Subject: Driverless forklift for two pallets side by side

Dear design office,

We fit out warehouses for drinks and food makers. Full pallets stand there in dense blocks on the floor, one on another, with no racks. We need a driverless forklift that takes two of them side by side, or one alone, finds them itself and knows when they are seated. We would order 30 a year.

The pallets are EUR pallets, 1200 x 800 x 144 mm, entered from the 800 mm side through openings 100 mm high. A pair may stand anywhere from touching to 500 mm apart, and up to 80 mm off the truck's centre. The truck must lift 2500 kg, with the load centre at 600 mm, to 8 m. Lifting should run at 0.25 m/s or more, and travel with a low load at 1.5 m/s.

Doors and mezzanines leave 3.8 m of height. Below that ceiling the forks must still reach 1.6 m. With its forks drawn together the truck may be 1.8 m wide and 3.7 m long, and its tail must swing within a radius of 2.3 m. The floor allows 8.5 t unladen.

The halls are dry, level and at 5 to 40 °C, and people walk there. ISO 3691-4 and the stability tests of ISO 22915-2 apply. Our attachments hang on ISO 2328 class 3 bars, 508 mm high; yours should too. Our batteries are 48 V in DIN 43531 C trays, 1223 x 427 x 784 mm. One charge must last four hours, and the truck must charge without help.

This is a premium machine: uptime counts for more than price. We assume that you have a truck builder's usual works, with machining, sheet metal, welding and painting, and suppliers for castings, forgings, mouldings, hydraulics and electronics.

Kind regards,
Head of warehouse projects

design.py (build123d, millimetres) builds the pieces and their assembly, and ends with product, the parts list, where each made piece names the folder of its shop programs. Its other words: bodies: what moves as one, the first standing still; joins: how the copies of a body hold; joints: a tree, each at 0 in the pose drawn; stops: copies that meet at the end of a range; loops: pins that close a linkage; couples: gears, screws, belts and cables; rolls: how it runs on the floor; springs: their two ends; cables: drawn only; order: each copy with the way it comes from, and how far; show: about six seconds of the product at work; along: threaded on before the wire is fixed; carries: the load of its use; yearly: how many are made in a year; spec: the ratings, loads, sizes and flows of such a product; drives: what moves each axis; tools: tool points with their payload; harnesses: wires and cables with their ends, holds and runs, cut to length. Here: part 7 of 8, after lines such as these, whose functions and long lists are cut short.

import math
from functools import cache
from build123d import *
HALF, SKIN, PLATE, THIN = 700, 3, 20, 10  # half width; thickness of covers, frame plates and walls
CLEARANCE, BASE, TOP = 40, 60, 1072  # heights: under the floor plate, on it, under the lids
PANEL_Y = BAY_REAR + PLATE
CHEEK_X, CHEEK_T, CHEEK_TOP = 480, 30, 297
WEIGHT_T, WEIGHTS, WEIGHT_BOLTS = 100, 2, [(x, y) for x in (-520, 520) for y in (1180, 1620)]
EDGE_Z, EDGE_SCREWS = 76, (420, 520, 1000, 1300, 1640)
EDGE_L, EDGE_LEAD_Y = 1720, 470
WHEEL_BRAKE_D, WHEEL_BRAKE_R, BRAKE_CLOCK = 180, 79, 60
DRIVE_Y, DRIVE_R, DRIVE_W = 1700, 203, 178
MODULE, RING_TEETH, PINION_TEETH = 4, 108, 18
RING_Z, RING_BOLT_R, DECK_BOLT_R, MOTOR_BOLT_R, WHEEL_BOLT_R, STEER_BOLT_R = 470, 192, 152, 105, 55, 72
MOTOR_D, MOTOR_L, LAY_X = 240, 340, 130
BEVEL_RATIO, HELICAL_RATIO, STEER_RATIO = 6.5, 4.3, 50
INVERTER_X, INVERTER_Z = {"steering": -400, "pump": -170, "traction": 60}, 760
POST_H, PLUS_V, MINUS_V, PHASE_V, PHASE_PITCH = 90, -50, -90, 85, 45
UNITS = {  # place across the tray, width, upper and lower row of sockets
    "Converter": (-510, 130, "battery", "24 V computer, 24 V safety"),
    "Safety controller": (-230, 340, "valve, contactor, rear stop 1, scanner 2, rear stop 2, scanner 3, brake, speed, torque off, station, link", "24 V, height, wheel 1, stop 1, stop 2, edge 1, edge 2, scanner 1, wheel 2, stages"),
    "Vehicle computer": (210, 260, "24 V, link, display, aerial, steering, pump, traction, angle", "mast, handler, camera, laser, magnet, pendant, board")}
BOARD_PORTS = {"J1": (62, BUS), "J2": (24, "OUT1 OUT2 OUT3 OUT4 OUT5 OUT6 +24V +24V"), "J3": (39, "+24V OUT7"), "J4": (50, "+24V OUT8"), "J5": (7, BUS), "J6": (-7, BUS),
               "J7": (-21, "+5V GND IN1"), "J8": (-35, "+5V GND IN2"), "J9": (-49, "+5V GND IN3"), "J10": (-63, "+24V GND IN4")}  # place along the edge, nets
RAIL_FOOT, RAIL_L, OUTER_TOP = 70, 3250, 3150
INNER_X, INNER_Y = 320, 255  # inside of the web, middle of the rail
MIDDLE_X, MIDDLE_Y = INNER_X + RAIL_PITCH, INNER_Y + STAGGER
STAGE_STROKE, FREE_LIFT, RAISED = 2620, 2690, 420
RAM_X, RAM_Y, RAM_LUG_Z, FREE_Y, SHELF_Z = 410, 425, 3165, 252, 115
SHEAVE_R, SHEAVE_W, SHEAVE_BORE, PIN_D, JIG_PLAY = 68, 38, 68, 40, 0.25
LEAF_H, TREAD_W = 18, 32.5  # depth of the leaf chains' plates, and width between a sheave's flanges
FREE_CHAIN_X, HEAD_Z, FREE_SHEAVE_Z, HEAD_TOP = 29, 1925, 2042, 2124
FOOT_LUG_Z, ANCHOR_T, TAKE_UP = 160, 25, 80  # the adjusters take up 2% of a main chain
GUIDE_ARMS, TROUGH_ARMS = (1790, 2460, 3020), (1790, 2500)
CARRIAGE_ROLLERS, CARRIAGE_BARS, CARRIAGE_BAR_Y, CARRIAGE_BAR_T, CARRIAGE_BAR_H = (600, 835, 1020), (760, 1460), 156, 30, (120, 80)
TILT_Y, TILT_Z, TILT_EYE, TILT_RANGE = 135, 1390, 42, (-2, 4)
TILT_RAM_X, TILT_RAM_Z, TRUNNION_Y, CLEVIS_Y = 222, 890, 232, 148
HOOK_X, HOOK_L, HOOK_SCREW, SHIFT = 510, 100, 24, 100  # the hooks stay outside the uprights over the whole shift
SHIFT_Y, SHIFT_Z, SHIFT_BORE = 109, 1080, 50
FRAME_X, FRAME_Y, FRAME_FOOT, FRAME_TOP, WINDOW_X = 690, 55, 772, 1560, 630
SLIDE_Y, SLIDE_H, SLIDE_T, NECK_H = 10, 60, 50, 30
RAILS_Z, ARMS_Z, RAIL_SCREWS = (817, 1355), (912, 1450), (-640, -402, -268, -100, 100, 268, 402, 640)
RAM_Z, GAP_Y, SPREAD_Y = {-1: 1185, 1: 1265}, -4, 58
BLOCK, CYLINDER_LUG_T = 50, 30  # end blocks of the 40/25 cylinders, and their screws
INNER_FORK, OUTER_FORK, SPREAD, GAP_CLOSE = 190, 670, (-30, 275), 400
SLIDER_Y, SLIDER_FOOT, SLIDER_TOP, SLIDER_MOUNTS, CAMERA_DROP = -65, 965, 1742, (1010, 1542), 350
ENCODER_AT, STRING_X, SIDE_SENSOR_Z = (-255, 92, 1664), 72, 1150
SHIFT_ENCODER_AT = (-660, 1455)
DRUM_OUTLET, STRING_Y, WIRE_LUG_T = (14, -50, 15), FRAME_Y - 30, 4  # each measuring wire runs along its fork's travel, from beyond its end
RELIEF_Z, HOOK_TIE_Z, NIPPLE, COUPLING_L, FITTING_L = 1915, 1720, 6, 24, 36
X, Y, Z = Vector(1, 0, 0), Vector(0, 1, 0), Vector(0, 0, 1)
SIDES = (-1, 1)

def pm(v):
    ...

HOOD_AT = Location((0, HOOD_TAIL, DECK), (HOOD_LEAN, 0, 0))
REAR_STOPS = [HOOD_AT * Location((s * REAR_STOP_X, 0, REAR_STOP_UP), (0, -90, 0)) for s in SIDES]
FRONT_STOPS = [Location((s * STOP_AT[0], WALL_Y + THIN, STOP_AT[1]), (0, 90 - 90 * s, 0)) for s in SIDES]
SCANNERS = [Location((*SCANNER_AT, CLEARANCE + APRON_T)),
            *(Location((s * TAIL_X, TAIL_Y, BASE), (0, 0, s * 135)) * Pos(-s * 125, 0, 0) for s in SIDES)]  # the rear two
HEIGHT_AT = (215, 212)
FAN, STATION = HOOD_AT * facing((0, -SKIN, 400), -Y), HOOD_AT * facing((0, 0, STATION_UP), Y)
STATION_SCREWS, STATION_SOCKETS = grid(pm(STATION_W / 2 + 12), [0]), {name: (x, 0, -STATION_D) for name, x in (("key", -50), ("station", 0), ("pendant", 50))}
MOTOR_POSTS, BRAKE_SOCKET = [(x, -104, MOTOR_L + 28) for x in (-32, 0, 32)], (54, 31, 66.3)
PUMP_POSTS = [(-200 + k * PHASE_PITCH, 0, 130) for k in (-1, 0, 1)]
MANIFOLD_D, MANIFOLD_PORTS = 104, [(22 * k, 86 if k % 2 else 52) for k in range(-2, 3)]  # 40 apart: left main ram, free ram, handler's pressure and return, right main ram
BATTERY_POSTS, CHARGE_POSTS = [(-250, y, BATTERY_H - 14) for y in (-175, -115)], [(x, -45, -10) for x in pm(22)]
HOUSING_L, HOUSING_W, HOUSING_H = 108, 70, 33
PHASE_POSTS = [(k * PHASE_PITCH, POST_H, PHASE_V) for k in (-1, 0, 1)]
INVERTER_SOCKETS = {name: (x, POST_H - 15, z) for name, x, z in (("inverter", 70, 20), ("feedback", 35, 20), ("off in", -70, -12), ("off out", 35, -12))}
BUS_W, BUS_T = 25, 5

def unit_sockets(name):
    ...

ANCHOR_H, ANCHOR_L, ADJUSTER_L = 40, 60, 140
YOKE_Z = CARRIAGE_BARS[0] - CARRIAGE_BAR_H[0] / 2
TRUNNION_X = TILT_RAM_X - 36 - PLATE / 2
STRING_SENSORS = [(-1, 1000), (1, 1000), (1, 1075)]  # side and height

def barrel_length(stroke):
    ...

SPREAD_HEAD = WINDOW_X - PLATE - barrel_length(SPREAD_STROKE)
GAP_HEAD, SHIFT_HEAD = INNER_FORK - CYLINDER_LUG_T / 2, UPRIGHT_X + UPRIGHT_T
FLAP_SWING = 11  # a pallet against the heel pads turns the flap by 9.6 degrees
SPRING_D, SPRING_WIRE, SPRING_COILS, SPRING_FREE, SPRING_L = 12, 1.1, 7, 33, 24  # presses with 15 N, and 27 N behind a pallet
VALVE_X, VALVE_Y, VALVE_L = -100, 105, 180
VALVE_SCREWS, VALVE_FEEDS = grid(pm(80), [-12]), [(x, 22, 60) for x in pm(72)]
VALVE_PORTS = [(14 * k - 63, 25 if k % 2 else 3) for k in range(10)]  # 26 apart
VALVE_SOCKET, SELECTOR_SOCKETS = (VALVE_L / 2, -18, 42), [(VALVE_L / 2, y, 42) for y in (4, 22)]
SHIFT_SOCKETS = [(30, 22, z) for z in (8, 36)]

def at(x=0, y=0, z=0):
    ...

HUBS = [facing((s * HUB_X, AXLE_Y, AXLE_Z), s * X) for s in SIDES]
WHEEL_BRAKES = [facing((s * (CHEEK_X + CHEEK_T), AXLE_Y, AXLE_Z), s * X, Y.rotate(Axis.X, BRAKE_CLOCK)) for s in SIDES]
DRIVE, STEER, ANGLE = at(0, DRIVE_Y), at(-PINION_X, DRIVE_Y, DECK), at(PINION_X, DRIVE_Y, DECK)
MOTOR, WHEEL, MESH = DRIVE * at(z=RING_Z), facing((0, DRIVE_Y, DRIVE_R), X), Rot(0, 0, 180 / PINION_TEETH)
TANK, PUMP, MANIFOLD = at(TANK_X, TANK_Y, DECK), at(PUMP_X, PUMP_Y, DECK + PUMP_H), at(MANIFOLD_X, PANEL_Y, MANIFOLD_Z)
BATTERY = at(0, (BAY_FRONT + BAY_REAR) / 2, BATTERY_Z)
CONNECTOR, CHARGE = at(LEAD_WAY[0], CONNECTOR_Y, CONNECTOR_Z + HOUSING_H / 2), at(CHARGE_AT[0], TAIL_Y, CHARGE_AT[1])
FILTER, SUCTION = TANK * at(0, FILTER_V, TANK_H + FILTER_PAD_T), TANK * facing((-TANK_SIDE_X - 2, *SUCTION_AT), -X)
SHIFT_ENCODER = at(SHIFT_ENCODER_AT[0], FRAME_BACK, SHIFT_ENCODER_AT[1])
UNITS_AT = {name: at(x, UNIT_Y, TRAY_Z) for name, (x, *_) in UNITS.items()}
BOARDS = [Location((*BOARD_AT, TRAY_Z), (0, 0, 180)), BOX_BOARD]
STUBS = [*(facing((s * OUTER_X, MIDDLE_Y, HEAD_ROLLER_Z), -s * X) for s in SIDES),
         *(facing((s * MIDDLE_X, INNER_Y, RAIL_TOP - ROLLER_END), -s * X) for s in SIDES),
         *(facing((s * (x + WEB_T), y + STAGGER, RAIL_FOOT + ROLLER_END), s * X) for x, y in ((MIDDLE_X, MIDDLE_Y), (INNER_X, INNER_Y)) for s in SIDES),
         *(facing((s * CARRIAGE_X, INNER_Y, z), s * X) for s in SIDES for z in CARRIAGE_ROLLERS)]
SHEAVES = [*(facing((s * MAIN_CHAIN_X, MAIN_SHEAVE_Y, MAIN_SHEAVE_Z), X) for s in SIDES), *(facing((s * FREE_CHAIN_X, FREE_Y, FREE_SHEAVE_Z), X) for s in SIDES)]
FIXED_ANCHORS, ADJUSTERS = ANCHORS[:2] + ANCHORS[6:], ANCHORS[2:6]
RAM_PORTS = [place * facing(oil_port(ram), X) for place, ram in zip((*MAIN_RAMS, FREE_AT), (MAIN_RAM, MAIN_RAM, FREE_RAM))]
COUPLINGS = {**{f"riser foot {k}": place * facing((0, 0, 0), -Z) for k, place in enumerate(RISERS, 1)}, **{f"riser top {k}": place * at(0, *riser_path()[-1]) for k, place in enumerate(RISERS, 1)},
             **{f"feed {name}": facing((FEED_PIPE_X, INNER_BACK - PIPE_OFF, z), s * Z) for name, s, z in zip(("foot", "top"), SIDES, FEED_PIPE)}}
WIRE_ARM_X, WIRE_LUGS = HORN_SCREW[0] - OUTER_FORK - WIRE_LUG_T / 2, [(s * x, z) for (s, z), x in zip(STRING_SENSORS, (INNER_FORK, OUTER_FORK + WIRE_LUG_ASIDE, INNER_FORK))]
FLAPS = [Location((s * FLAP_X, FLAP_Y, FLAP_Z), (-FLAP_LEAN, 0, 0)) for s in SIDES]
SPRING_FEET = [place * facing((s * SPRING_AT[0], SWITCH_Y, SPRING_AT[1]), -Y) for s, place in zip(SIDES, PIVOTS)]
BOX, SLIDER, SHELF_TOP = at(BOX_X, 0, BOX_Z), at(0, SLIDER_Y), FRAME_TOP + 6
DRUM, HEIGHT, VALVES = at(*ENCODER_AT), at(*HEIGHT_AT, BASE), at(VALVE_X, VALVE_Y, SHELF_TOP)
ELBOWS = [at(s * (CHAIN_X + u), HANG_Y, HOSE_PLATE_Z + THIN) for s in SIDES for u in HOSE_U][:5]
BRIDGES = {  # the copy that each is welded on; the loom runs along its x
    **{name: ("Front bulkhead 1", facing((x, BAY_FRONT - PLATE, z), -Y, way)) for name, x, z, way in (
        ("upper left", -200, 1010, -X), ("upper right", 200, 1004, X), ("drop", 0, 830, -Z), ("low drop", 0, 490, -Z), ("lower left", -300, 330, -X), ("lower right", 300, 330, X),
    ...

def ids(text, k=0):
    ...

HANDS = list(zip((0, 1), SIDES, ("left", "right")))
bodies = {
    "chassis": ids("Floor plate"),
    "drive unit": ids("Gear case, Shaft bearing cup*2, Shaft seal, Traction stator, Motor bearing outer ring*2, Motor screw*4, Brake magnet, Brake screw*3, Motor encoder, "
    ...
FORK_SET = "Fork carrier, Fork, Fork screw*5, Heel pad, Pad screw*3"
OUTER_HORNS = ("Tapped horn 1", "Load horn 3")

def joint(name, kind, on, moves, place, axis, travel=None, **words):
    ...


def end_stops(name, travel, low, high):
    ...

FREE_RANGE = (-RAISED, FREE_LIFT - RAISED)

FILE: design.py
joints = [
    joint("steering", "hinge", "chassis", "drive unit", MOTOR.position, Z, pm(90)),
    joint("travel", "hinge", "drive unit", "drive wheel", WHEEL.position, X),
    joint("layshaft", "hinge", "drive unit", "layshaft", (LAY_X, DRIVE_Y, RING_Z - 90), Z),
    joint("traction rotor", "hinge", "drive unit", "traction rotor", MOTOR.position, Z),
    joint("steering pinion", "hinge", "chassis", "steering pinion", STEER.position, Z),
    joint("steering rotor", "hinge", "chassis", "steering rotor", STEER.position + Z * 130, Z),
    joint("encoder pinion", "hinge", "chassis", "encoder pinion", ANGLE.position, Z),
    joint("main lift", "slide", "chassis", "middle stage", (0, MIDDLE_Y, RAIL_FOOT), Z, (0, STAGE_STROKE)),
    joint("inner lift", "slide", "middle stage", "inner stage", (0, INNER_Y, RAIL_FOOT), Z, (0, STAGE_STROKE)),
    joint("free lift", "slide", "inner stage", "carriage", (0, INNER_Y, CARRIAGE_ROLLERS[0]), Z, FREE_RANGE),
    joint("free ram", "slide", "inner stage", "free ram", (0, FREE_Y, HEAD_Z), Z, [v / 2 for v in FREE_RANGE]),
    *(joint(f"sheave {k + 1}", "hinge", "middle stage" if k < 2 else "free ram", f"sheave {k + 1}", place.position, X) for k, place in enumerate(SHEAVES)),
    joint("tilt", "hinge", "carriage", "tilt frame", (0, TILT_Y, TILT_Z), -X, TILT_RANGE),
    joint("side shift", "slide", "tilt frame", "handler", (0, SHIFT_Y, SHIFT_Z), X, pm(SHIFT)),
    joint("camera", "slide", "handler", "camera", (0, SLIDER_Y, SLIDER_FOOT), -Z, (0, CAMERA_DROP)),
]
stops = [
    *end_stops("main lift", (0, STAGE_STROKE), ids("Main ram piston, Main ram base"), ids("Main ram piston, Main ram gland")),
    *({"joint": "inner lift", "at": 0, "between": ids("Ram shelf 1, Stage rest", k)} for k in (0, 1)),
    *end_stops("free lift", FREE_RANGE, ids("Free ram piston, Free ram base"), ids("Free ram piston, Free ram gland")),
    *end_stops("side shift", pm(SHIFT), *[ids("Shift rod, Shift barrel")] * 2),
    *end_stops("camera", (0, CAMERA_DROP), *[ids("Thrust tube, Camera actuator")] * 2),
]
# Rams are rated at their relief pressure less 5% for the seals. They have no brakes: seated and pilot check valves hold them
# The three spring brakes give 2 x 4.2 + 4.8 kN: 13.6% of the laden weight, 1.5 m from 2 m/s, and the steered wheel doesn't lock
drives = [
    {"joint": "travel", "by": ids("Traction stator, Traction rotor"), "rated": 670, "peak": 2000, "speed": 565, "brake": True},
    {"joint": "steering", "by": ids("Steering stator, Steering rotor"), "rated": 1040, "peak": 2080, "speed": 60},
    {"joint": "main lift", "by": ids("Main ram base, Main rod"), "rated": 95000, "peak": 95000, "speed": 150, "brake": True},
    {"joint": "free lift", "by": ids("Free ram base, Free rod"), "rated": 50000, "peak": 50000, "speed": 300, "brake": True},
    {"joint": "tilt", "by": ids("Tilt barrel, Tilt rod"), "rated": 37000, "peak": 37000, "speed": 2, "brake": True},
    {"joint": "side shift", "by": ids("Shift barrel, Shift rod"), "rated": 28000, "peak": 28000, "speed": 60, "brake": True},
    {"joint": "camera", "by": ids("Camera actuator, Thrust tube"), "rated": 120, "peak": 120, "speed": 250},
]
couples = [
    {"follows": "layshaft", "drive": "travel", "ratio": BEVEL_RATIO, "between": ids("Layshaft, Wheel shaft"), "unit": True},
    {"follows": "traction rotor", "drive": "layshaft", "ratio": -HELICAL_RATIO, "between": ids("Input pinion, Layshaft"), "unit": True},
    {"follows": "steering pinion", "drive": "steering", "ratio": -RING_TEETH / PINION_TEETH, "between": ids("Steering pinion, Slewing gear")},
    {"follows": "encoder pinion", "drive": "steering", "ratio": -RING_TEETH / PINION_TEETH, "between": ids("Encoder pinion, Slewing gear")},
    {"follows": "steering rotor", "drive": "steering pinion", "ratio": STEER_RATIO, "between": ids("Sun gear, Planet carrier"), "unit": True},
    {"follows": "inner lift", "drive": "main lift", "ratio": 1, "cable": True},
    {"follows": "free ram", "drive": "free lift", "ratio": 0.5, "cable": True},
]
loops, springs = [], []
for k, s, hand in HANDS:
    bodies |= {
        f"{hand} wheel": ids("Wheel hub, Load tyre, Wheel bearing cup*2, Hub seal*2, Wheel brake carrier, Hub screw*4", k),
        f"{hand} tilt barrel": ids("Tilt barrel", k),
        f"{hand} tilt rod": ids("Tilt rod", k),
        f"{hand} inner fork": ids(FORK_SET, 2 * k) + ids("Load horn, Long sleeve*2, Long liner*2, Long liner screw*2, Arm packer*2, Sleeve packer*2, Arm seat*2, Fork arm*2, Arm marker*2, Marker screw*2, Cylinder lug, "
                                                         "Gap barrel, Gap barrel screw*4, Spread rod, Spread rod screw", k),
        f"{hand} outer fork": ids(FORK_SET, 2 * k + 1) + ids(f"{OUTER_HORNS[k]}, Short sleeve*2, Short liner*2, Short liner screw*2, Rod lug, Gap rod, Gap rod screw, Flap lug, Hinge pin, Flap stop screw*2, "
                                                               "Switch bracket, Flap switch, Flap switch screw*2, Spring seat screw, Flap spring", k),
        f"{hand} flap": ids(f"Hinge barrel, Hinge leaf, Pallet flap, Flap screw*3, Spring seat screw {3 + k}", k),
    }
    joints += [
        joint(f"{hand} wheel", "hinge", "chassis", f"{hand} wheel", HUBS[k].position, X),
        joint(f"{hand} trunnion", "hinge", "carriage", f"{hand} tilt barrel", (s * TILT_RAM_X, TRUNNION_Y, TILT_RAM_Z), X),
        joint(f"{hand} tilt rod", "slide", f"{hand} tilt barrel", f"{hand} tilt rod", (s * TILT_RAM_X, TRUNNION_Y, TILT_RAM_Z), -Y, (-21, 39)),
        joint(f"{hand} spread", "slide", "handler", f"{hand} inner fork", (s * INNER_FORK, SLIDE_Y, RAILS_Z[1]), s * X, SPREAD),
        joint(f"{hand} gap", "slide", f"{hand} inner fork", f"{hand} outer fork", (s * OUTER_FORK, SLIDE_Y, ARMS_Z[1]), s * X, (-GAP_CLOSE, 0)),
        joint(f"{hand} flap", "hinge", f"{hand} outer fork", f"{hand} flap", FLAPS[k].position, X, (0, FLAP_SWING)),  # the pallet pushes it back, the spring forward
    ]
    loops.append({"between": [f"{hand} tilt rod", "tilt frame"], "at": [s * TILT_RAM_X, CLEVIS_Y, TILT_RAM_Z], "axis": list(X)})
    stops += end_stops(f"{hand} flap", (0, FLAP_SWING), *[ids(f"Hinge leaf, Flap stop screw {2 * k + n}", k) for n in (1, 2)])
    springs.append({"copy": f"Flap spring-{k + 1}", "from": [f"{hand} outer fork", list(SPRING_FEET[k].position)], "to": [f"{hand} flap", list((SPRING_FEET[k] * at(z=SPRING_L)).position)]})
    for name, travel in (("Spread", SPREAD), ("Gap", (-GAP_CLOSE, 0))):
        pair = ids(f"{name} barrel, {name} rod", k)
        stops += end_stops(f"{hand} {name.lower()}", travel, pair, pair)
        drives.append({"joint": f"{hand} {name.lower()}", "by": pair, "rated": 14500, "peak": 14500, "speed": 80, "brake": True})
bodies["left outer fork"] += ids("Horn screw, Wire arm")
STRING_FORKS = ("left inner fork", "right outer fork", "right inner fork")
for k, body in enumerate(STRING_FORKS):
    bodies[body] += ids("Wire lug", k)

# ---------------------------------------------------------------- order of assembly, with the joins that each step makes; all welds are MAG
joins = []


def put(names, way=None, travel=100, k=0, weld="", **words):
    """One step. weld, press, snap, clamp and crimp name what the new copies are joined to."""
    for kind, others in (("weld", weld), *((kind, words.pop(kind, "")) for kind in ("press", "snap", "clamp", "crimp"))):
        joins.extend([a, b, kind] for a in ids(names, k) for b in (ids(others, k) if others else []))
    return {"put": ids(names, k), **({"from": list(way), "travel": travel} if way is not None else {}), **words}


def group(name, steps, way=None, travel=100, **words):
    return [{"group": name, "steps": steps}, put(f"@{name}", way, travel, **words)]


def each_side(steps):
    return [step for k, s, hand in HANDS for step in steps(k, s, hand)]


def pressed(a, b, k=0):
    joins.extend([x, y, "press"] for x, y in zip(ids(a, k), ids(b, k)))
    return []


def way_of(place, way):
    return (place * Pos(way)).position - place.position


def bridge_steps(*hosts):
    return [put(f"Tie bridge {n}", way_of(place, Z), 20, weld=host) for n, (host, place) in enumerate(BRIDGES.values(), 1) if host[:-2] in hosts]


FRONT_WALLS = ("Front wall 1", "Lamp wall 1")
chassis_steps = [
    put("Floor plate"), put("Apron", -Y, weld="Floor plate"),
    put("Front bulkhead, Rear bulkhead, Stage rest*2", Z, weld="Floor plate"), put("Battery rail*2", Z, 1100, weld="Floor plate"),
    put("Battery guide 1", Y, weld="Front bulkhead"), put("Battery guide 2, Connector shelf", -Y, weld="Rear bulkhead"),
    *each_side(lambda k, s, hand: [
        put("Wheel cheek", s * X, k=k, weld="Floor plate 1, Apron 1"), put("Nose plate", s * X, k=k, weld="Wheel cheek"),
        put("Recess wall", Z, 1200, k, weld="Floor plate 1, Front bulkhead 1, Wheel cheek"), put(FRONT_WALLS[k], s * X, 250, k, weld="Recess wall, Floor plate 1"),
        put("Sill", s * X, k=k, weld="Floor plate 1"), put("Door catch", Z, k=k, weld="Floor plate 1"), put("Mast seat", Z, k=k, weld=f"Recess wall, {FRONT_WALLS[k]}"),
        put(f"Cover lug {k + 1}, Cover lug {5 + 2 * k}, Tray ledge {1 + 2 * k}", s * X, 400, weld="Front bulkhead"),
        put(f"Cover lug {k + 3}, Cover lug {6 + 2 * k}, Tray ledge {2 + 2 * k}", s * X, 400, weld="Rear bulkhead")]),
    put("Skirt", Y, 1000, weld="Floor plate"), put("Cover lug 13-16", -Y, weld="Skirt"), *bridge_steps("Front bulkhead", "Floor plate", "Apron", "Skirt", "Wheel cheek"),
    *(put("Counterweight plate", Z, 1100, k) for k in range(WEIGHTS)), put("Counterweight screw*4", Z, 500), put("Tail weight", Z, 1100), put("Tail weight screw*4", Z, 500),
    put("Deck", weld="Skirt, Rear bulkhead", path=[[0, 0, 20], [0, 1100, 0]]), put("Cover lug 9-12", Z, weld="Deck"), put("Loom bar*2", Y, weld="Rear bulkhead"),
    put("Steering stop*2", -Z, 550, weld="Deck"), *bridge_steps("Deck"),
    *each_side(lambda k, s, hand: [
        put("Stay leg", s * X, k=k, weld="Deck 1"), put("Stay beam", s * X, k=k, weld=f"Stay leg, {FRONT_WALLS[k]}, Mast seat"), put("Lifting eye", Z, k=k, weld="Stay beam")]),
    *each_side(lambda k, s, hand: [put("Wall grommet*2", s * X, 50, k, snap="Recess wall"), put("Skirt grommet", way_of(SCANNERS[k + 1], -Y), k=k, snap="Skirt 1")]),
    put("Deck grommet*3", Z, snap="Deck"), put("Loom grommet 1, Hose grommet 1", Y, snap="Front bulkhead"), put("Loom grommet 2, Hose grommet 2-3", -Y, snap="Rear bulkhead"),
]
wheel_steps = each_side(lambda k, s, hand: [
    put("Stub axle", -s * X, 250, k), put("Axle screw*4", -s * X, k=k), put("Wheel brake magnet, Wheel brake carrier", s * X, 250, k), put("Wheel brake screw*3", -s * X, k=k),
    *group(f"{hand} load wheel", [
        put("Wheel hub", k=k), put("Load tyre", s * X, 200, k, press="Wheel hub"), *pressed("Wheel bearing cup*2", f"Wheel hub {k + 1}, Wheel hub {k + 1}", k),
        *(step for n, way in ((2 * k, -s * X), (2 * k + 1, s * X)) for step in (put("Wheel bearing cup, Wheel bearing cone", way, k=n), put("Hub seal", way, k=n, press=f"Wheel hub {k + 1}")))], s * X, 250),
    *pressed("Wheel bearing cone*2", f"Stub axle {k + 1}, Stub axle {k + 1}", k), put("Seal sleeve", s * X, k=k), put("Axle nut", s * X, k=k), put("Hub screw*4", s * X, 150, k),
    *group(f"{hand} wheel cover", [put(f"{hand.title()} wheel cover"), put("Wheel cover top", Z, k=k, weld=f"{hand.title()} wheel cover 1")], -Y, 400),
    put("Nose screw*2", -Y, k=1 - k), put("Wheel cover screw", s * X, k=k)])
joins.append([*ids("Sun gear, Steering rotor"), "press"])  # the clamping hub inside the gearbox grips the motor shaft
drive_steps = [
    put("Deck dowel*4", Z, press="Deck"), put("Steering encoder, Encoder shaft", Z), put("Steering encoder screw*2", Z),
    put("Encoder pinion", path=[[0, 0, -30], [-100, 0, 0], [0, 0, -500]]), put("Pinion set screw", path=[list(way_of(MESH, X) * 15), [0, 0, -500]]),
    *group("drive", [
        put("Gear case, Wheel shaft, Shaft bearing cup*2, Shaft bearing cone*2, Shaft seal, Layshaft, Input pinion"),
        put("Traction stator, Traction rotor, Motor bearing outer ring*2, Motor bearing inner ring*2", Z), put("Motor screw*4", -Z, 60),
        put("Brake magnet, Brake disc", Z, 150), put("Brake screw*3", Z), put("Motor encoder", Z), put("Motor encoder screw*2", Z),
        put("Slewing gear, Slewing race", Z, 500), put("Slewing gear screw*7", -Z, 60), put("Drive rim, Drive tyre", -X, 350), put("Wheel bolt*5", -X)], -Z, 950),
    put("Slewing race screw*8", Z, 400),
    *group("steering gear", [put("Steering gearbox, Planet carrier, Sun gear"), put("Steering pinion", -Z), put("Pinion washer", -Z), put("Pinion screw", -Z),
                             put("Steering stator, Steering rotor", Z), put("Steering motor screw*2", Z, 200)], Z, 400),
    put("Steering gearbox screw*4", Z, 350),
]
power_steps = [
    put("Steering inverter, Inverter*2, Contactor, Main fuse, Lift manifold", path=[[0, 20, 0], [-1200, 0, 0]]), put("Inverter screw*6, Switchgear screw*4, Manifold screw*2", Y, 150),
    put("Plus bar, Minus bar, Fuse bar", Y), put("Bus bolt*9", Y),
    put("Battery socket, Battery plug", Z, 200), put("Battery socket screw*2", Z, 200), put("Charging plate", Y), put("Charging plate screw*4", Y),
    *group("pump", [put("Pump motor"), put("Gear pump", X), put("Pump screw*2", path=[[32, 0, 0], [0, 0, 150]])], Z, 500), put("Pump motor screw*4", Z, 300),
    *group("tank", [put("Tank floor"), put("Tank side, Tank port side", Z, weld="Tank floor"), put("Tank shell", Z, 380, weld="Tank floor, Tank side, Tank port side"),
                    put("Suction boss", -X, weld="Tank port side"), put("Filter pad", Z, weld="Tank shell"),
                    put("Return filter", Z, 250), put("Filter screw*2", Z)], Z, 600), put("Tank screw*4", Z, 500), put("Suction fitting", path=[[-60, 0, 0], [0, 0, 600]]),
    *group("controls", [put("Control tray"), put("Tray nut*6", -Z, press="Control tray"),
                        put("Converter, Safety controller, Vehicle computer, Board spacer*4", Z), put("Unit screw*6, Valve board", Z), put("Board screw*4", Z)], X, 1400),
    put("Tray screw*4", Z, 150), *group("lead holder", [put("Lead bar"), *bridge_steps("Lead bar")], Z), *each_side(lambda k, s, hand: [put("Lead bar screw*2", k=k, path=[[s * 20, 0, 0], [0, 0, 150]])]),
    *each_side(lambda k, s, hand: [put("Battery roller*7", k=k, path=[[0, -s * 30, 0], [0, 0, 100], [1400, 0, 0]])]),
    put("Battery", X, 1400), *each_side(lambda k, s, hand: [put(f"Battery keeper {k + 1}, Battery keeper {k + 3}", path=[[0, 0, 60], [s * 150, 0, 0]]), put("Keeper bolt*2", k=k, path=[[s * 35, 0, 0], [0, 0, 40], [s * 100, 0, 0]])]),
]


def ram_steps(name, k=0):
    return [put(f"{name} ram tube", k=k), put(f"{name} ram base", -Z, k=k, weld=f"{name} ram tube"), put(f"{name} ram collar", Z, k=k, weld=f"{name} ram tube"),
            *group(f"{name.lower()} plunger {k + 1}", [put(f"{name} rod", k=k), put(f"{name} ram piston", -Z, k=k), put(f"{name} guide band", k=k, in_place="wound"),
                                                       *([put("Rod nose", Z, k=k)] if name == "Main" else [])], Z, 3000),
            *group(f"{name.lower()} gland {k + 1}", [put(f"{name} ram gland", k=k), put(f"{name} O-ring", -Z, k=k), put(f"{name} rod seal", Z, 50, k), put(f"{name} wiper", Z, k=k, press=f"{name} ram gland")], Z, 400)]


def sheave_steps(n, way, travel):
    return group(f"chain sheave {n + 1}", [put("Sheave", k=n), put("Sheave bearing outer ring, Sheave bearing inner ring", X, k=n), *pressed("Sheave bearing outer ring", "Sheave", n)], way, travel)


def stub_step(n, plate):
    return put(f"Roller stub {n}", way_of(STUBS[n - 1], Z), 60, weld=plate)


def roller_steps(*numbers):
    rollers = [f"Mast roller {n}" for n in range(1, 13)]
    rollers[4:4] = "Foot roller 1", "Foot roller 2"
    return [put(copy, way_of(STUBS[n - 1], Z), 60, press=seat) for n in numbers for copy, seat in ((f"Roller shim {n}", ""), (rollers[n - 1], f"Roller stub {n}"))]


def adjuster_steps(*numbers):
    return [step for n in numbers for step in group(f"chain adjuster {n}", [put(f"Chain adjuster {n}"), put(f"Adjuster nut {n}", -Z)], Z)]


carriage_steps = [
    put("Lower carriage bar, Upper carriage bar"), put("Chain yoke", -Z, weld="Lower carriage bar"),
    *each_side(lambda k, s, hand: [put("Carriage side", s * X, k=k, weld="Lower carriage bar 1"), put("Carriage horn", s * X, k=k, weld="Upper carriage bar 1, Carriage side"),
                                   *(stub_step(9 + 3 * k + n, f"Carriage side {k + 1}") for n in range(3))]),
    put("Chain driver", X, weld="Carriage horn 2"), put("Loom hook", X, weld="Chain driver"), *bridge_steps("Chain driver"),
    *roller_steps(*range(9, 15)), put("Chain anchor 3-4", Z), put("Anchor nut 7-8", -Z), put("Anchor lock nut 7-8", -Z),
    *each_side(lambda k, s, hand: [put("Tilt bush", s * X, k=k, press="Carriage horn"), put("Tilt barrel, Tilt rod", -s * X, 60, k), put("Trunnion cheek", -s * X, 60, k), put("Trunnion screw*2", -Y, k=k)]),
]
inner_steps = [
    put("Rail web 3-4"),
    *each_side(lambda k, s, hand: [stub_step(7 + k, f"Rail web {3 + k}"), put(f"Notched flange {3 + k}", Y, weld=f"Rail web {3 + k}"), put("Plain flange", -Y, k=k, weld=f"Rail web {3 + k}")]),
    put("Inner tie*2, Upper tie, Top tie, Ram tie, Cross rod", Y, weld="Notched flange 3-4"), put("Ram saddle", -Y, 200, weld="Ram tie"), put("Ram shelf", -Z, weld="Inner tie, Rail web 3-4, Notched flange 3-4"),
    put("Chain lug*2", Y, weld="Inner tie"), put("Left chain arm", -X, weld="Plain flange"), put("Head arm, Trough arm*2", X, weld="Plain flange 2"),
    put("Chain hanger", Y, weld="Head arm"), put("Chain nut 3-4", Y, press="Chain hanger"), put("Hose plate 2", Z, weld="Chain hanger"), put("Hose comb 4-6", -X, weld="Plain flange"),
    *bridge_steps("Plain flange", "Top tie", "Head arm"), *roller_steps(7, 8),
    *adjuster_steps(1, 2, 3, 4), put("Anchor nut 3-4", -Z, 150), put("Anchor lock nut 3-4", -Z, 150), put("Anchor nut 5-6", -Z, 55), put("Anchor lock nut 5-6", -Z, 40),
    *group("carriage", carriage_steps, Z, 2900), put("Carriage stop*2", -Y), put("Carriage stop screw*4", -Y),
    *group("free ram", ram_steps("Free"), Z, 3300), put("Free ram screw*2", -Z), put("Port fitting 3", X), put("Bleed screw 3", -X, 30),
    *group("ram head", [put("Head plate"), put("Head cap", -Z, weld="Head plate"), put("Chain keeper", Z, weld="Head plate")], Z, 1500), put("Head cap screw*2", Z, 60),
    *sheave_steps(2, -X, 100), *sheave_steps(3, X, 100), put("Free sheave pin", -X, 120), put("Pin circlip 5", X, 30, snap="Free sheave pin"),
    *group("feed line", [put("Feed pipe"), put("Pipe clamp 5-7", Z, 2900, clamp="Feed pipe"), put("Pipe coupling 5", -Z, crimp="Feed pipe"), put("Pipe coupling 6", Z, crimp="Feed pipe")], Z, 3100), put("Clamp screw 5-7", -Y, 60),
]
middle_steps = [
    put("Rail web 1-2"),
    *each_side(lambda k, s, hand: [stub_step(3 + k, f"Rail web {1 + k}"), stub_step(5 + k, f"Rail web {1 + k}"), put("Notched flange", Y, k=k, weld="Rail web"), put(f"Notched flange {5 + k}", -Y, k=k, weld="Rail web")]),
    put("Middle tie*2", Y, weld="Notched flange 1-2"), put("Middle head", Z, weld="Notched flange 1-2, Notched flange 5-6"),
    *each_side(lambda k, s, hand: [put("Outer sheave cheek", Y, 200, k, weld="Notched flange, Middle head 1"), put("Inner sheave cheek", Y, 200, k, weld="Middle head 1"),
                                   put("Ram lug", Y, 200, k, weld="Notched flange, Outer sheave cheek")]),
    *roller_steps(3, 4, 5, 6),
    *each_side(lambda k, s, hand: [*sheave_steps(k, Y, 200), put("Main sheave pin", -s * X, k=k), put("Sheave pin screw", Y, k=k), put("Pin circlip", s * X, k=k, snap="Main sheave pin")]),
    *group("inner stage", inner_steps, -Z, 3400), put("Top guide*2", Z), put("Top guide screw*4", Z),
]
mast_steps = [
    put("Outer rail*2"), put("Mast foot, Low tie, Seat tie", Y, 200, weld="Outer rail*2"), put("Guide arm*3", -X, weld="Outer rail"),
    *(put("Guide rib*2", -X, k=k, weld="Guide arm, Outer rail 1") for k in range(len(GUIDE_ARMS))),
    *each_side(lambda k, s, hand: [put("Crown side", s * X, k=k, weld="Outer rail"), put("Crown doubler", s * X, k=k, weld="Crown side"),
                                   put(f"Lifting eye {3 + k}", Z, k=k, weld="Crown side"), put("Steady lug", s * X, k=k, weld="Outer rail")]),
    put("Crown tie", Y, weld="Crown side*2"), *bridge_steps("Crown doubler"), *each_side(lambda k, s, hand: [put("Anchor gusset", -Z, k=k, weld="Crown side, Crown doubler, Crown tie 1")]),
    *group("guard", [put("Mast guard"), put("Hose comb*3", -X, weld="Mast guard"), *bridge_steps("Mast guard"), put("Guard nut*4", Y, press="Mast guard")], path=[[0, -15, 0], [0, 0, -65], [46, 0, 0], [0, -600, 0]]), put("Guard screw*6", -Y, 30),
    *each_side(lambda k, s, hand: [*group(f"{hand} main ram", [*ram_steps("Main", k), put("Ram steady", -Z, 2900, k)], path=[[0, 0, 3], [-s * 200, 0, 0], [0, -400, 0]]),
                                   put("Main ram screw*2", -Z, k=k), put("Port fitting", -s * X, k=k), put("Bleed screw", s * X, 30, k)]), put("Steady screw*4", Z, 60),
    put("Chain anchor 1-2", Z), put("Anchor nut 1-2", -Z), put("Anchor lock nut 1-2", -Z),
    *(step for k in (0, 1) for step in group(f"riser {k + 1}", [put("Riser pipe", k=k), put("Pipe clamp*2", -Z, 1800, k, clamp="Riser pipe"),
                                                                 put(f"Pipe coupling {k + 1}", -Z, k=k, crimp="Riser pipe"), put(f"Pipe coupling {k + 3}", Z, k=k, crimp="Riser pipe")], -Y, 500)), put("Clamp screw 1-4", -Y, 60),
    *group("laser holder", [put("Laser bracket"), put("Laser rib", Z, weld="Laser bracket"), *bridge_steps("Laser bracket"), put("Laser nut*2", -Z, press="Laser bracket")], Y),
    put("Laser bracket screw*2", Y), put("Navigation laser", Y, 200), put("Laser screw*2", Z),
    *group("stages", middle_steps, Z, 3300), put("Ram lug screw*2", Z, 200),
    *each_side(lambda k, s, hand: [*group(f"{hand} roller head", [put("Roller head", k=k), stub_step(1 + k, f"Roller head {1 + k}"), *roller_steps(1 + k)], path=[[0, 0, 45], [s * 60, 0, 0], [0, 0, 200]]),
                                   put("Head dowel", k=k, press="Crown side", path=[[s * 42, 0, 0], [0, 0, 200]]), put("Head bolt*2", k=k, path=[[s * 42, 0, 0], [0, 0, 200]])]),
]


def fork_group_steps(k, s, hand):
    inner, outer = f"Fork carrier {2 * k + 1}", f"Fork carrier {2 * k + 2}"
    return [
        put(inner), put("Load horn", Z, k=k, weld=inner), put(f"Arm packer*2, Sleeve packer*2, Cylinder lug, Wire lug {2 * k + 1}", Y, k=k, weld=inner),
        *(put("Fork arm", Y, k=2 * k + n, weld="Arm packer") for n in (0, 1)), *(put("Long sleeve", Y, k=2 * k + n, weld="Sleeve packer") for n in (0, 1)),
        *(put("Arm seat", Y, k=2 * k + n, weld=f"Fork arm, Long sleeve, {inner}") for n in (0, 1)),
        put("Long liner*2", s * X, 450, k), put("Long liner screw*2", -Z, 30, k), put("Arm marker*2", -Y, k=k), put("Marker screw*2", -Y, k=k),
        put("Gap barrel, Gap rod", -s * X, 500, k), put("Gap barrel screw*4", s * X, k=k),
        *group(f"{hand} outer carrier", [put(outer), put(OUTER_HORNS[k], Z, weld=outer), put("Short sleeve*2, Rod lug" + ", Wire lug 2" * k, Y, k=k, weld=outer), put("Flap lug", s * X, k=k, weld=outer),
                                         put("Switch bracket", s * X, k=k, weld="Flap lug"), put("Short liner*2", s * X, k=k), put("Short liner screw*2", Z, 30, k)], s * X, 150),
        put("Gap rod screw", s * X, k=k)]


handler_steps = [
    put("Handler frame"), put("Cylinder post*2, Rod lug 3, Upper hook*2", Y, weld="Handler frame"), put("Box foot*2, Valve shelf", Z, weld="Handler frame"), *bridge_steps("Handler frame"),
    put("Rail neck*2", -Y), put("Hook liner*2", -Z, 30), put("Hook liner screw*4", -Z, 30), put("Shift pad*2, Shift encoder", Y), put("Shift pad screw*4, Shift encoder screw*2", Y),
    put("Grease nipple*4", Z, 30), put("String sensor*3", -Y), put("String sensor screw*6", -Y),
    *each_side(lambda k, s, hand: [put("Spread barrel, Spread rod", Y, k=k), put("Spread barrel screw*2", -s * X, k=k)]),
    *group("fork groups", [put("Guide rail*2"), *each_side(lambda k, s, hand: group(f"{hand} fork group", fork_group_steps(k, s, hand), s * X, 1100))], -Y, 200),
    put("Rail screw*16", Y), *each_side(lambda k, s, hand: [put("Spread rod screw", s * X, k=k)]),
    put("Slider spacer*2", -Y),
    *group("camera slide", [put("Camera actuator, Thrust tube, Actuator motor"), put("Actuator motor screw*2", Z, 150), put("Camera arm", -Z), put("Camera arm screw*2", -Z),
                            put("Camera grommet", -Z, press="Camera arm"), put("Pallet camera", -Z), put("Camera screw*2", Z, 60), put("Chain tab*2", -Y), put("Tab screw*4", -Y)], -Y),
    put("Actuator screw*4", Y, 150), put("Camera chain", Z, 1200), put("Camera chain screw, Handler valves, Encoder post*2", Z), put("Valve screw*2", Z),
    put("Wire drum", Z), put("Wire encoder", Z), put("Encoder set screw, Side sensor", Y), put("Side sensor screw*2", Y), put("Post screw*2", Z, 150),
    *group("control box", [put("Box shell"), put("Box door nut*2", -X, press="Box shell"), put("Spacer nut*4", Y, press="Box shell"),
                           put("Box floor, Box roof, Box lug", -Y, 150, weld="Box shell"), put("Mast gland, Handler gland", -Z), put("Gland nut*2", Z, 30)], Z),
    put("Box screw*4", Z, 40),
    put("Board spacer 5-8", -Y, 150), put("Valve board 2", -Y, 150), put("Board screw 5-8", -Y, 150),
]
front_steps = [
    put("Mast switch", Z), put("Magnet sensor", path=[[0, 0, 12], [0, -250, 0]]), put("Mast switch screw*2, Magnet sensor screw*4", Z, 150),
    put("Seat shim*2", Z), *group("mast", mast_steps, Z, 1400), put("Foot bolt*4", path=[[0, 0, 280], [0, -600, 0]]), put("Seat bolt*4", Z),
    *group("left guide", [put("Left chain guide"), put("Hose plate", Z, weld="Left chain guide"), put("Chain nut 1-2", Y, press="Left chain guide"),
                          put("Beacon nut*2", X, 30, press="Left chain guide"), put("Beacon", -X), put("Beacon screw*2", -X)], -X, 250), put("Guide screw*6", -Y),
    put("Left energy chain", path=[[0, 0, -20], [0, -80, 0], [-250, 0, 0]]), put("Right energy chain", path=[[0, 0, -30], [200, 0, 0]]),
    put("Chain screw*4", -Y, 60), put("Bulkhead fitting*5", Z, 150),
    put("Left chain end", Z), put("Left end screw*2", -Y), put("Right chain end", Z), put("Right end screw*2", X), put("Chain trough", -Y), put("Trough screw*8", -Y),
    *group("tilt frame", [put("Fork bar, Upper fork bar"), put("Tilt upright*2", Y, weld="Fork bar, Upper fork bar"), put("Tilt lug*2", Y, weld="Fork bar"),
                          put("Shift barrel, Shift rod", -X, 350), put("Shift barrel screw*4", path=[[350, 0, 0], [0, -200, 0]])], -Y, 200),
    *each_side(lambda k, s, hand: [put("Tilt pin", -s * X, 110, k), put("Tilt pin screw", -Y, k=k), put(f"Pin circlip {3 + k}", s * X, 30, k, snap="Tilt pin"),
                                   put("Clevis pin", k=k, press="Tilt lug", path=[[-s * 110, 0, 0], [0, 0, 100], [0, -300, 0]]),
                                   put("Clevis circlip", k=k, snap="Clevis pin", path=[[s * 8, 0, 0], [0, 0, 100], [0, -300, 0]])]),
    *group("handler", handler_steps, path=[[0, 0, 16], [0, -300, 0]]), put("Lower hook*2", -Z), put("Hook screw*4", path=[[0, 66, 0], [0, 0, -150], [0, -400, 0]]), put("Shift rod screw", X),
    put("Fork*4", -Y), put("Fork screw*20, Heel pad*4", -Y), put("Pad screw*12", -Y), put("Wire arm", -X), put("Horn screw", -X),
    *each_side(lambda k, s, hand: [
        put(f"Flap stop screw {2 * k + 2}", s * X), put("Flap switch, Spring seat screw", -Y, k=k), put("Flap switch screw*2, Flap spring", -Y, k=k),
        *group(f"{hand} pallet flap", [put("Hinge leaf", k=k), put("Hinge barrel", Z, k=k, weld="Hinge leaf"), put(f"Spring seat screw {3 + k}", way_of(FLAPS[k], Y))], -Y),
        put(f"Hinge pin, Flap stop screw {2 * k + 1}", s * X, k=k), put("Pallet flap", way_of(FLAPS[k], -Y), k=k), put("Flap screw*3", way_of(FLAPS[k], -Y), k=k)]),
]
closing_steps = [
    *(step for k, place in enumerate(SCANNERS) for step in (
        *group(f"scanner holder {k + 1}", [put("Scanner foot", k=k), put("Scanner bracket", Z, k=k, weld="Scanner foot"),
                                           *([] if k else [put("Scanner hoop", -X, weld="Scanner bracket")])], way_of(place, -Y), 200),
        put("Bracket screw*2", way_of(place, -Y) if k else Z, k=k), put("Scanner, Scanner window", way_of(place, -Y), 200, k),
        *(put("Scanner screw*4", way_of(place, s * X), 40, 2 * k + n) for n, s in enumerate(SIDES)))),
    put("Height encoder", Z), put("Drum screw*2", Z, 25), put("Spot lamp, Spot lens", -Y, 60), put("Lamp nut", Y, 60),
    *each_side(lambda k, s, hand: [put("Stop box, Stop head", Y, k=k), put("Stop screw*2", Y, k=k)]),
    *each_side(lambda k, s, hand: [
        put("Front edge carrier, Rear edge carrier", s * X, k=k), put("Edge rail", s * X, k=k), put("Edge screw*5", s * X, k=k), put("Contact edge", s * X, k=k, snap="Edge rail"),
        *group(f"{hand} door", [put(f"{hand.title()} door"), put("Door tongue*2", -s * X, k=k, weld=f"{hand.title()} door 1"), put("Door grip", s * X, k=k, snap=f"{hand.title()} door 1")],
               turn={"at": [s * HALF, 0, EDGE_Z + 38], "axis": list(Y), "angle": s * 6}, path=[[s * 2, 0, 20], [s * 150, 0, 0]]), put("Door lock*2", s * X, k=k)]),
    *group("hood", [put("Hood wall"), put("Hood top", Z, weld="Hood wall"), put("Hatch nut*6", -Z, 30, press="Hood top"), put("Display", -X, snap="Hood wall"), put("Aerial", Z), put("Aerial nut", -Z, 30),
                    put("Hood nut*4, Station nut*2", way_of(HOOD_AT, -Y), press="Hood wall"), put("Hood grommet*2", way_of(HOOD_AT, Y), snap="Hood wall"),
                    put("Control station", way_of(STATION, Z)), put("Station screw*2", way_of(STATION, Z)),
                    put("Hood fan", way_of(FAN, Z)), put("Fan screw*4", way_of(FAN, -Z)), put("Fan nut*4", way_of(FAN, Z)),
                    *(step for k in (2, 3) for step in (put("Stop box, Stop head", way_of(HOOD_AT, Y), k=k), put("Stop screw*2", way_of(HOOD_AT, Y), k=k)))], Z, 800),
    *each_side(lambda k, s, hand: [put("Hood screw*2", s * X, k=k)]), put("Battery lid", path=[[0, 0, 20], [0, 1000, 0]]), put("Lid screw*4", Z),
    put("Hood hatch*2", Z), put("Hatch screw*6", Z), *each_side(lambda k, s, hand: [put(f"Door grip {3 + k}", Z, k=k, snap="Hood hatch")]), put("Tail panel", Y), put("Tail screw*4", Y),
    put("Box door", Z, 450), put("Box lock", -Y, 17), put("Box door screw*2", X),
]
order = chassis_steps + wheel_steps + drive_steps + power_steps + front_steps + closing_steps


# ---------------------------------------------------------------- leaf chains, hoses and measuring wires
def line(d, finish, *points):
    return {"d": d, "finish": finish, "through": [[body, list(place), list(way)] for body, place, way in points]}


def leaf_chain(n, fixed, carrier, lifted):
    """LH1244, from its rear anchor over sheave n to the front one; drawn as a cord"""
    front, rear = sorted((FIXED_ANCHORS[n].position + Z * ANCHOR_H, ADJUSTERS[n].position + Z * (TAKE_UP + ANCHOR_H)), key=lambda p: p.Y)
    centre = SHEAVES[n].position
    return line(LEAF_H, "blackened steel", (fixed, rear, Z), (carrier, centre + Y * SHEAVE_R, Z), (carrier, centre + Z * SHEAVE_R, -Y), (carrier, centre - Y * SHEAVE_R, -Z), (lifted, front, -Z))


def on(body, *stations):
    return [(body, place, Vector(way).normalized()) for *place, way in stations]


def cylinder_hose(k, *points):
    x, (u, v) = VALVE_X - 45 + 10.5 * k, VALVE_PORTS[k]
    return line(10, "black rubber", *on("handler", (VALVE_X + u, VALVE_Y + v, FRAME_TOP, -Z), (x, 124, 1440, -Z), (x, 147, 1340, -Z), (x, 147, 1200, -Z)), *points)


def tilt_hose(k, s, hand, n):
    y, z = TRUNNION_Y + 5 + 65 * n, TILT_RAM_Z + 50 - 2 * n
    x = 110 + 14 * n
    return line(10, "black rubber", *on("handler", (VALVE_X - 49 + 52 * k + 26 * n, 140, SHELF_TOP + 30, Y)), *on("carriage", (-x + 28 * k, 195, 1500, -Z), (-x + 28 * k, 205, 1280, -Z), (s * x, 150 - 12 * n, 1150, (s, 0, -1))),
                *on(f"{hand} tilt barrel", (s * TILT_RAM_X, y, z, -Z)))


def measuring_wire(a, b):
    way = (Vector(b[1:]) - Vector(a[1:])).normalized()
    return line(1.5, "stainless steel", (a[0], a[1:], way), (b[0], b[1:], way))


# Each measuring wire is paid out by its sensor's sprung drum; the side shift's stands 186 to 386 out of a drum of 500
SHIFT_WIRE, DRUM_WIRE = (TILT_Y - 31, TILT_Z + 22), DRUM.position + Vector(DRUM_OUTLET)

# Oil:    tank, pump, manifold. The free-lift valve opens first (140 bar laden), then the main-lift valve (190 bar at 0.3 m/s); the load drives the oil back
#         through the proportional lowering valve and the filter. Its compensator holds the flow that the coil's PWM sets, whatever the load: 7 to 300 mm/s at the forks.
#         Pump and lowering valve ramp down to 20 mm/s before a rack and before each ram's end, by the height encoder.
#         The handler valve feeds the block on the handler, whose six selectors each serve one axis: tilt, shift, either spread, either gap.
#         The block's fourteen short hoses are drawn along their ways, without fittings or cut lengths
# Rails:  48 V from the battery's plug, 130 A mean and 390 A while lifting, 425 A fuse, by the contactor to three inverters on the bus bars;
#         the charging plate joins between fuse and contactor. Neither pole touches the chassis.
#         48 V 12 A by the 16 A control fuse and the key switch to the converter. It feeds two 24 V rails, each by its own 15 A fuse and 2.5 mm2 cable:
#         11.9 A at most to the safety controller with brakes, scanners, contactor and stop valve; 10.2 A to the computer, whose ports are fused at 4 A, the mast's at 6 A. 5 V 1 A on each valve board.
# Motors: traction, inverter 2, three 50 mm2 leads, 165 A, and the encoder's second output; pump, inverter 1, three 50 mm2 leads, 400 A for 15% of the time, 155 A rms;
#         steering, its fused inverter, 3 x 4 mm2 on M23, 24 A, and the resolver's cable;
#         camera slide, its own CAN servo on box board J5. The inverters take CAN from the computer.
# Safety controller: motor brake, contactor coil, stop valve, load pressure, two-channel torque-off (linked from inverter to inverter), speed encoder, control station,
#         two rear scanners and two rear stops by the rear loom; both wheel brakes, height encoder, mast switch, front scanner, two front stops and both contact edges by the front loom.
#         A stop drops the contactor, takes the torque off, applies the three brakes and shuts the stop valve, through which all oil leaves the lift rams; the computer has no part in it.
#         After an emergency stop only the reset button frees the truck. In manual mode it moves at 0.3 m/s, while the pendant's enabling switch is held.
#         It allows 2 m/s with the forks under 0.5 m, 1 m/s in the free lift, and 0.3 m/s once mast switch or height encoder shows the stages out, or the two disagree.
#         By height and load pressure it stops the pump at the load chart: 2500 kg to 7 m, 2000 kg at 7.5 m, 1500 kg at 8 m.
# Computer: steering encoder, display, pendant and aerial by the rear loom; magnet sensor, navigation laser, camera and box board by the front loom; the height by the safety link.
# Tray board: lift manifold J2, spot lamp J3, beacon J4, fan J10. Box board: handler valves J2 to J4, shift and wire encoder J6, string sensors J7 to J9, side sensor J10.
# The switches of the two pallet flaps report by radio; a missing life signal counts as no pallet.
cables = [
    *(leaf_chain(n, "chassis", "middle stage", "inner stage") for n in (0, 1)),
    *(leaf_chain(n, "inner stage", "free ram", "carriage") for n in (2, 3)),
    *(tilt_hose(*side, n) for side in HANDS for n in (0, 1)),
    *(cylinder_hose(k, *on("handler", (-178, 103, 1172 - 14 * k, -X)), *on("tilt frame", (20 - SHIFT_HEAD, 103, 1172 - 14 * k, -X), (-SHIFT_HEAD - u, SHIFT_Y + v, SHIFT_Z + SHIFT_BORE / 2 + 5, -Z)))
      for k, (u, v) in enumerate(((272, 20), (18, -6)))),
    *(cylinder_hose(2 + k, *on("handler", (11 * k - 122, 113, 1168, -Y), (11 * k - 122, 79, 1200, Z), (-165, 79 - 12 * k, 1234, -X), (-SPREAD_HEAD - u, 79 - 12 * k, RAM_Z[1] - BLOCK / 2 - 5, -X)))
      for k, u in enumerate((377, 18))),
    *(cylinder_hose(4 + k + (1 - s), *on("handler", (-100 - s * 100, 91, 1146 - 12 * k, -s * X), (-s * 455, 91, 1150 - 12 * k, -s * X), (-s * (500 + 12 * k), SPREAD_Y, 1169 + 15.5 * s, (0, -1, 0.3 + 0.3 * s)),
                                         (-s * 440, GAP_Y + 6 - 12 * k, RAM_Z[s], s * X)),
                    *on(f"{hand} inner fork", (s * (GAP_HEAD - barrel_length(GAP_CLOSE)), GAP_Y + 6 - 12 * k, RAM_Z[s], s * X))) for _, s, hand in HANDS for k in (0, 1)),
    *(cylinder_hose(8 + k, *on("handler", (40, 103, 1168 + 12 * k, X), (SPREAD_HEAD + u - 32, 103, 1168 + 12 * k, X), (SPREAD_HEAD + u, SPREAD_Y + BLOCK / 2, 1168 + 12 * k, -Y))) for k, u in enumerate((18, 377))),
    measuring_wire(("chassis", TRUNNION_X + 5, HEIGHT_AT[1] - 30, BASE + 84), ("carriage", TRUNNION_X + 5, HEIGHT_AT[1] - 30, YOKE_Z)),
    measuring_wire(("handler", SHIFT_ENCODER_AT[0] + 30, *SHIFT_WIRE), ("tilt frame", -SHIFT_HEAD, *SHIFT_WIRE)),
    measuring_wire(("handler", *DRUM_WIRE), ("left outer fork", WIRE_ARM_X, DRUM_WIRE.Y, DRUM_WIRE.Z)),
    *(measuring_wire(("handler", math.copysign(STRING_X + 24, x), STRING_Y, z), (body, x, STRING_Y, z)) for body, (x, z) in zip(STRING_FORKS, WIRE_LUGS)),
]


# ---------------------------------------------------------------- looms
def end(copy, by, place, spot, way, **words):
    """An end at a spot of a placed piece; M12 plugs sit on the mouth of their socket."""
    mouth = Vector(spot) + way * (12 if by.startswith("M12") else 0)
    marks = {"keyed": "numbered sleeve", "fitted_in_place": True} if by.startswith(("M8", "M12")) else {"fitted_in_place": True} if by == "fitting" else {}
    return {"on": ids(copy)[0], "by": by, "at": list((place * Pos(mouth)).position), "out": list(way_of(place, way)), **marks, **words}


def lug(copy, place, spot, way, axis, size=8):
    return end(copy, f"ring M{size}", place, spot, way, row=list(axis))


def tie(copy, place, lift):
    return {"tie": ids(copy)[0], "at": list((place * Pos(Z * lift)).position), "along": list(way_of(place, X))}


INVERTERS = {name: (copy, at(x, PANEL_Y, INVERTER_Z)) for copy, (name, x) in zip(("Steering inverter", "Inverter 1", "Inverter 2"), INVERTER_X.items())}
POLES = ("plus", "minus")
PLUG = {"aerial": "SMA", **dict.fromkeys(("battery", "24", "mast", "key"), "M12 power"), **dict.fromkeys(("scanner", "speed", "camera", "laser", "valve", "station"), "M12 8")}
ENDS = {
    **{f"{key} {port}": end(name, PLUG.get(port.split()[0], "M12 5"), UNITS_AT[name], Vector(spot) + Y * 12 * (port == "aerial"), Y)
       for key, name in zip(("supply", "safety", "computer"), UNITS) for port, spot in unit_sockets(name).items()},
    **{f"{key} {ref}": {"board": f"Valve board-{k}", "ref": ref, "out": list(way_of(BOARDS[k - 1], -Y)), "keyed": "numbered sleeve", "fitted_in_place": True} for k, key in ((1, "tray"), (2, "box")) for ref in BOARD_PORTS},
    **{f"{name} {port}": end(copy, "M12 8" if port == "feedback" else "M12 5", place, spot, Y) for name, (copy, place) in INVERTERS.items() for port, spot in INVERTER_SOCKETS.items()},
    **{f"{name} {phase}": lug(copy, place, post, Z, Y) for name, (copy, place) in INVERTERS.items() for phase, post in zip("UVW", PHASE_POSTS)},
    **{f"{name} minus": lug(f"Bus bolt {2 * k}", place, (0, POST_H + BUS_T, MINUS_V), -Z, Y) for k, (name, (_, place)) in enumerate(INVERTERS.items(), 1)},
    **{f"traction motor {phase}": lug("Traction stator", MOTOR, post, Z, -Y) for phase, post in zip("UVW", MOTOR_POSTS)},
    **{f"pump motor {phase}": lug("Pump motor", PUMP, post, -Y, Z) for phase, post in zip("UVW", PUMP_POSTS)},
    **{f"battery {pole}": end("Battery", "lead", BATTERY, post, -X) for pole, post in zip(POLES, BATTERY_POSTS)},
    **{f"{half} {pole}": end(f"Battery {half}", "lead", CONNECTOR, (x, s * (HOUSING_L - 18), 0), s * Y) for half, s in zip(("plug", "socket"), SIDES) for pole, x in zip(POLES, pm(HOUSING_W / 4))},
    **{f"charge {pole}": lug("Charging plate", CHARGE, post, Z, -Y) for pole, post in zip(POLES, CHARGE_POSTS)},
    **{port: end("Control station", PLUG.get(port, "M12 5"), STATION, spot, -Z, exit=list(way_of(STATION, -Y))) for port, spot in STATION_SOCKETS.items()},
    **{f"shift {name}": end("Shift encoder", "M12 5", SHIFT_ENCODER, spot, X) for name, spot in zip(("in", "out"), SHIFT_SOCKETS)},
    **{f"stop {k}": end(f"Stop box {k}", "M12 5", place, (-30, 34, 0), -X) for k, place in enumerate(FRONT_STOPS + REAR_STOPS, 1)},
    **{f"scanner {k}": end(f"Scanner {k}", "M12 8", place, (77.5, -86, 135), X, **({"exit": list(Z)} if k > 1 else {})) for k, place in enumerate(SCANNERS, 1)},
    **{f"edge {k + 1}": end(f"Contact edge {k + 1}", "M8 4", at(), (s * (HALF + 15), EDGE_LEAD_Y, EDGE_Z), -s * X) for k, s, _ in HANDS},
    **{f"string {k}": end(f"String sensor {k}", "lead", at(s * STRING_X, FRAME_Y, z), (0, -36, 0), -Y) for k, (s, z) in enumerate(STRING_SENSORS, 1)},
    **{f"port {k}": end("Lift manifold", "fitting", MANIFOLD, (*p, 120), Z) for k, p in enumerate(MANIFOLD_PORTS, 1)},
    **{f"elbow {k}": end(f"Bulkhead fitting {k}", "fitting", place, (0, 40, 48), Y) for k, place in enumerate(ELBOWS, 1)},
    **{f"stem {k}": end(f"Bulkhead fitting {k}", "fitting", place, (0, 0, -70), -Z) for k, place in enumerate(ELBOWS, 1)},
    **{name: end(f"Pipe coupling {k}", "fitting", place, (0, 0, COUPLING_L), Z) for k, (name, place) in enumerate(COUPLINGS.items(), 1)},
    **{name: end(f"Port fitting {k + 1}", "fitting", RAM_PORTS[k], (0, 0, FITTING_L), Z) for k, name in enumerate(("main ram 1", "main ram 2", "free ram"))},
    **{name: end("Lift manifold", "fitting", MANIFOLD, (x, MANIFOLD_D + 30, 80), Y) for name, x in zip(("port P", "port T"), pm(32))},
    **{name: end("Handler valves", "fitting", VALVES, Vector(p) + Z * 20, Z) for name, p in zip(("valves P", "valves T"), VALVE_FEEDS)},
    **{f"selector {k}": end("Handler valves", "M8 4", VALVES, Vector(p) + X * 8, X) for k, p in enumerate(SELECTOR_SOCKETS, 5)},
    **{f"wheel {k}": end(f"Wheel brake magnet {k}", "M8 4", place, (WHEEL_BRAKE_R, 0, -CHEEK_T), -Z, exit=list(Y)) for k, place in enumerate(WHEEL_BRAKES, 1)},
    "tank": end("Suction fitting", "fitting", SUCTION, (0, 0, PLATE + FITTING_L), Z), "filter": end("Return filter", "fitting", FILTER, (-65, 0, 30), -X),
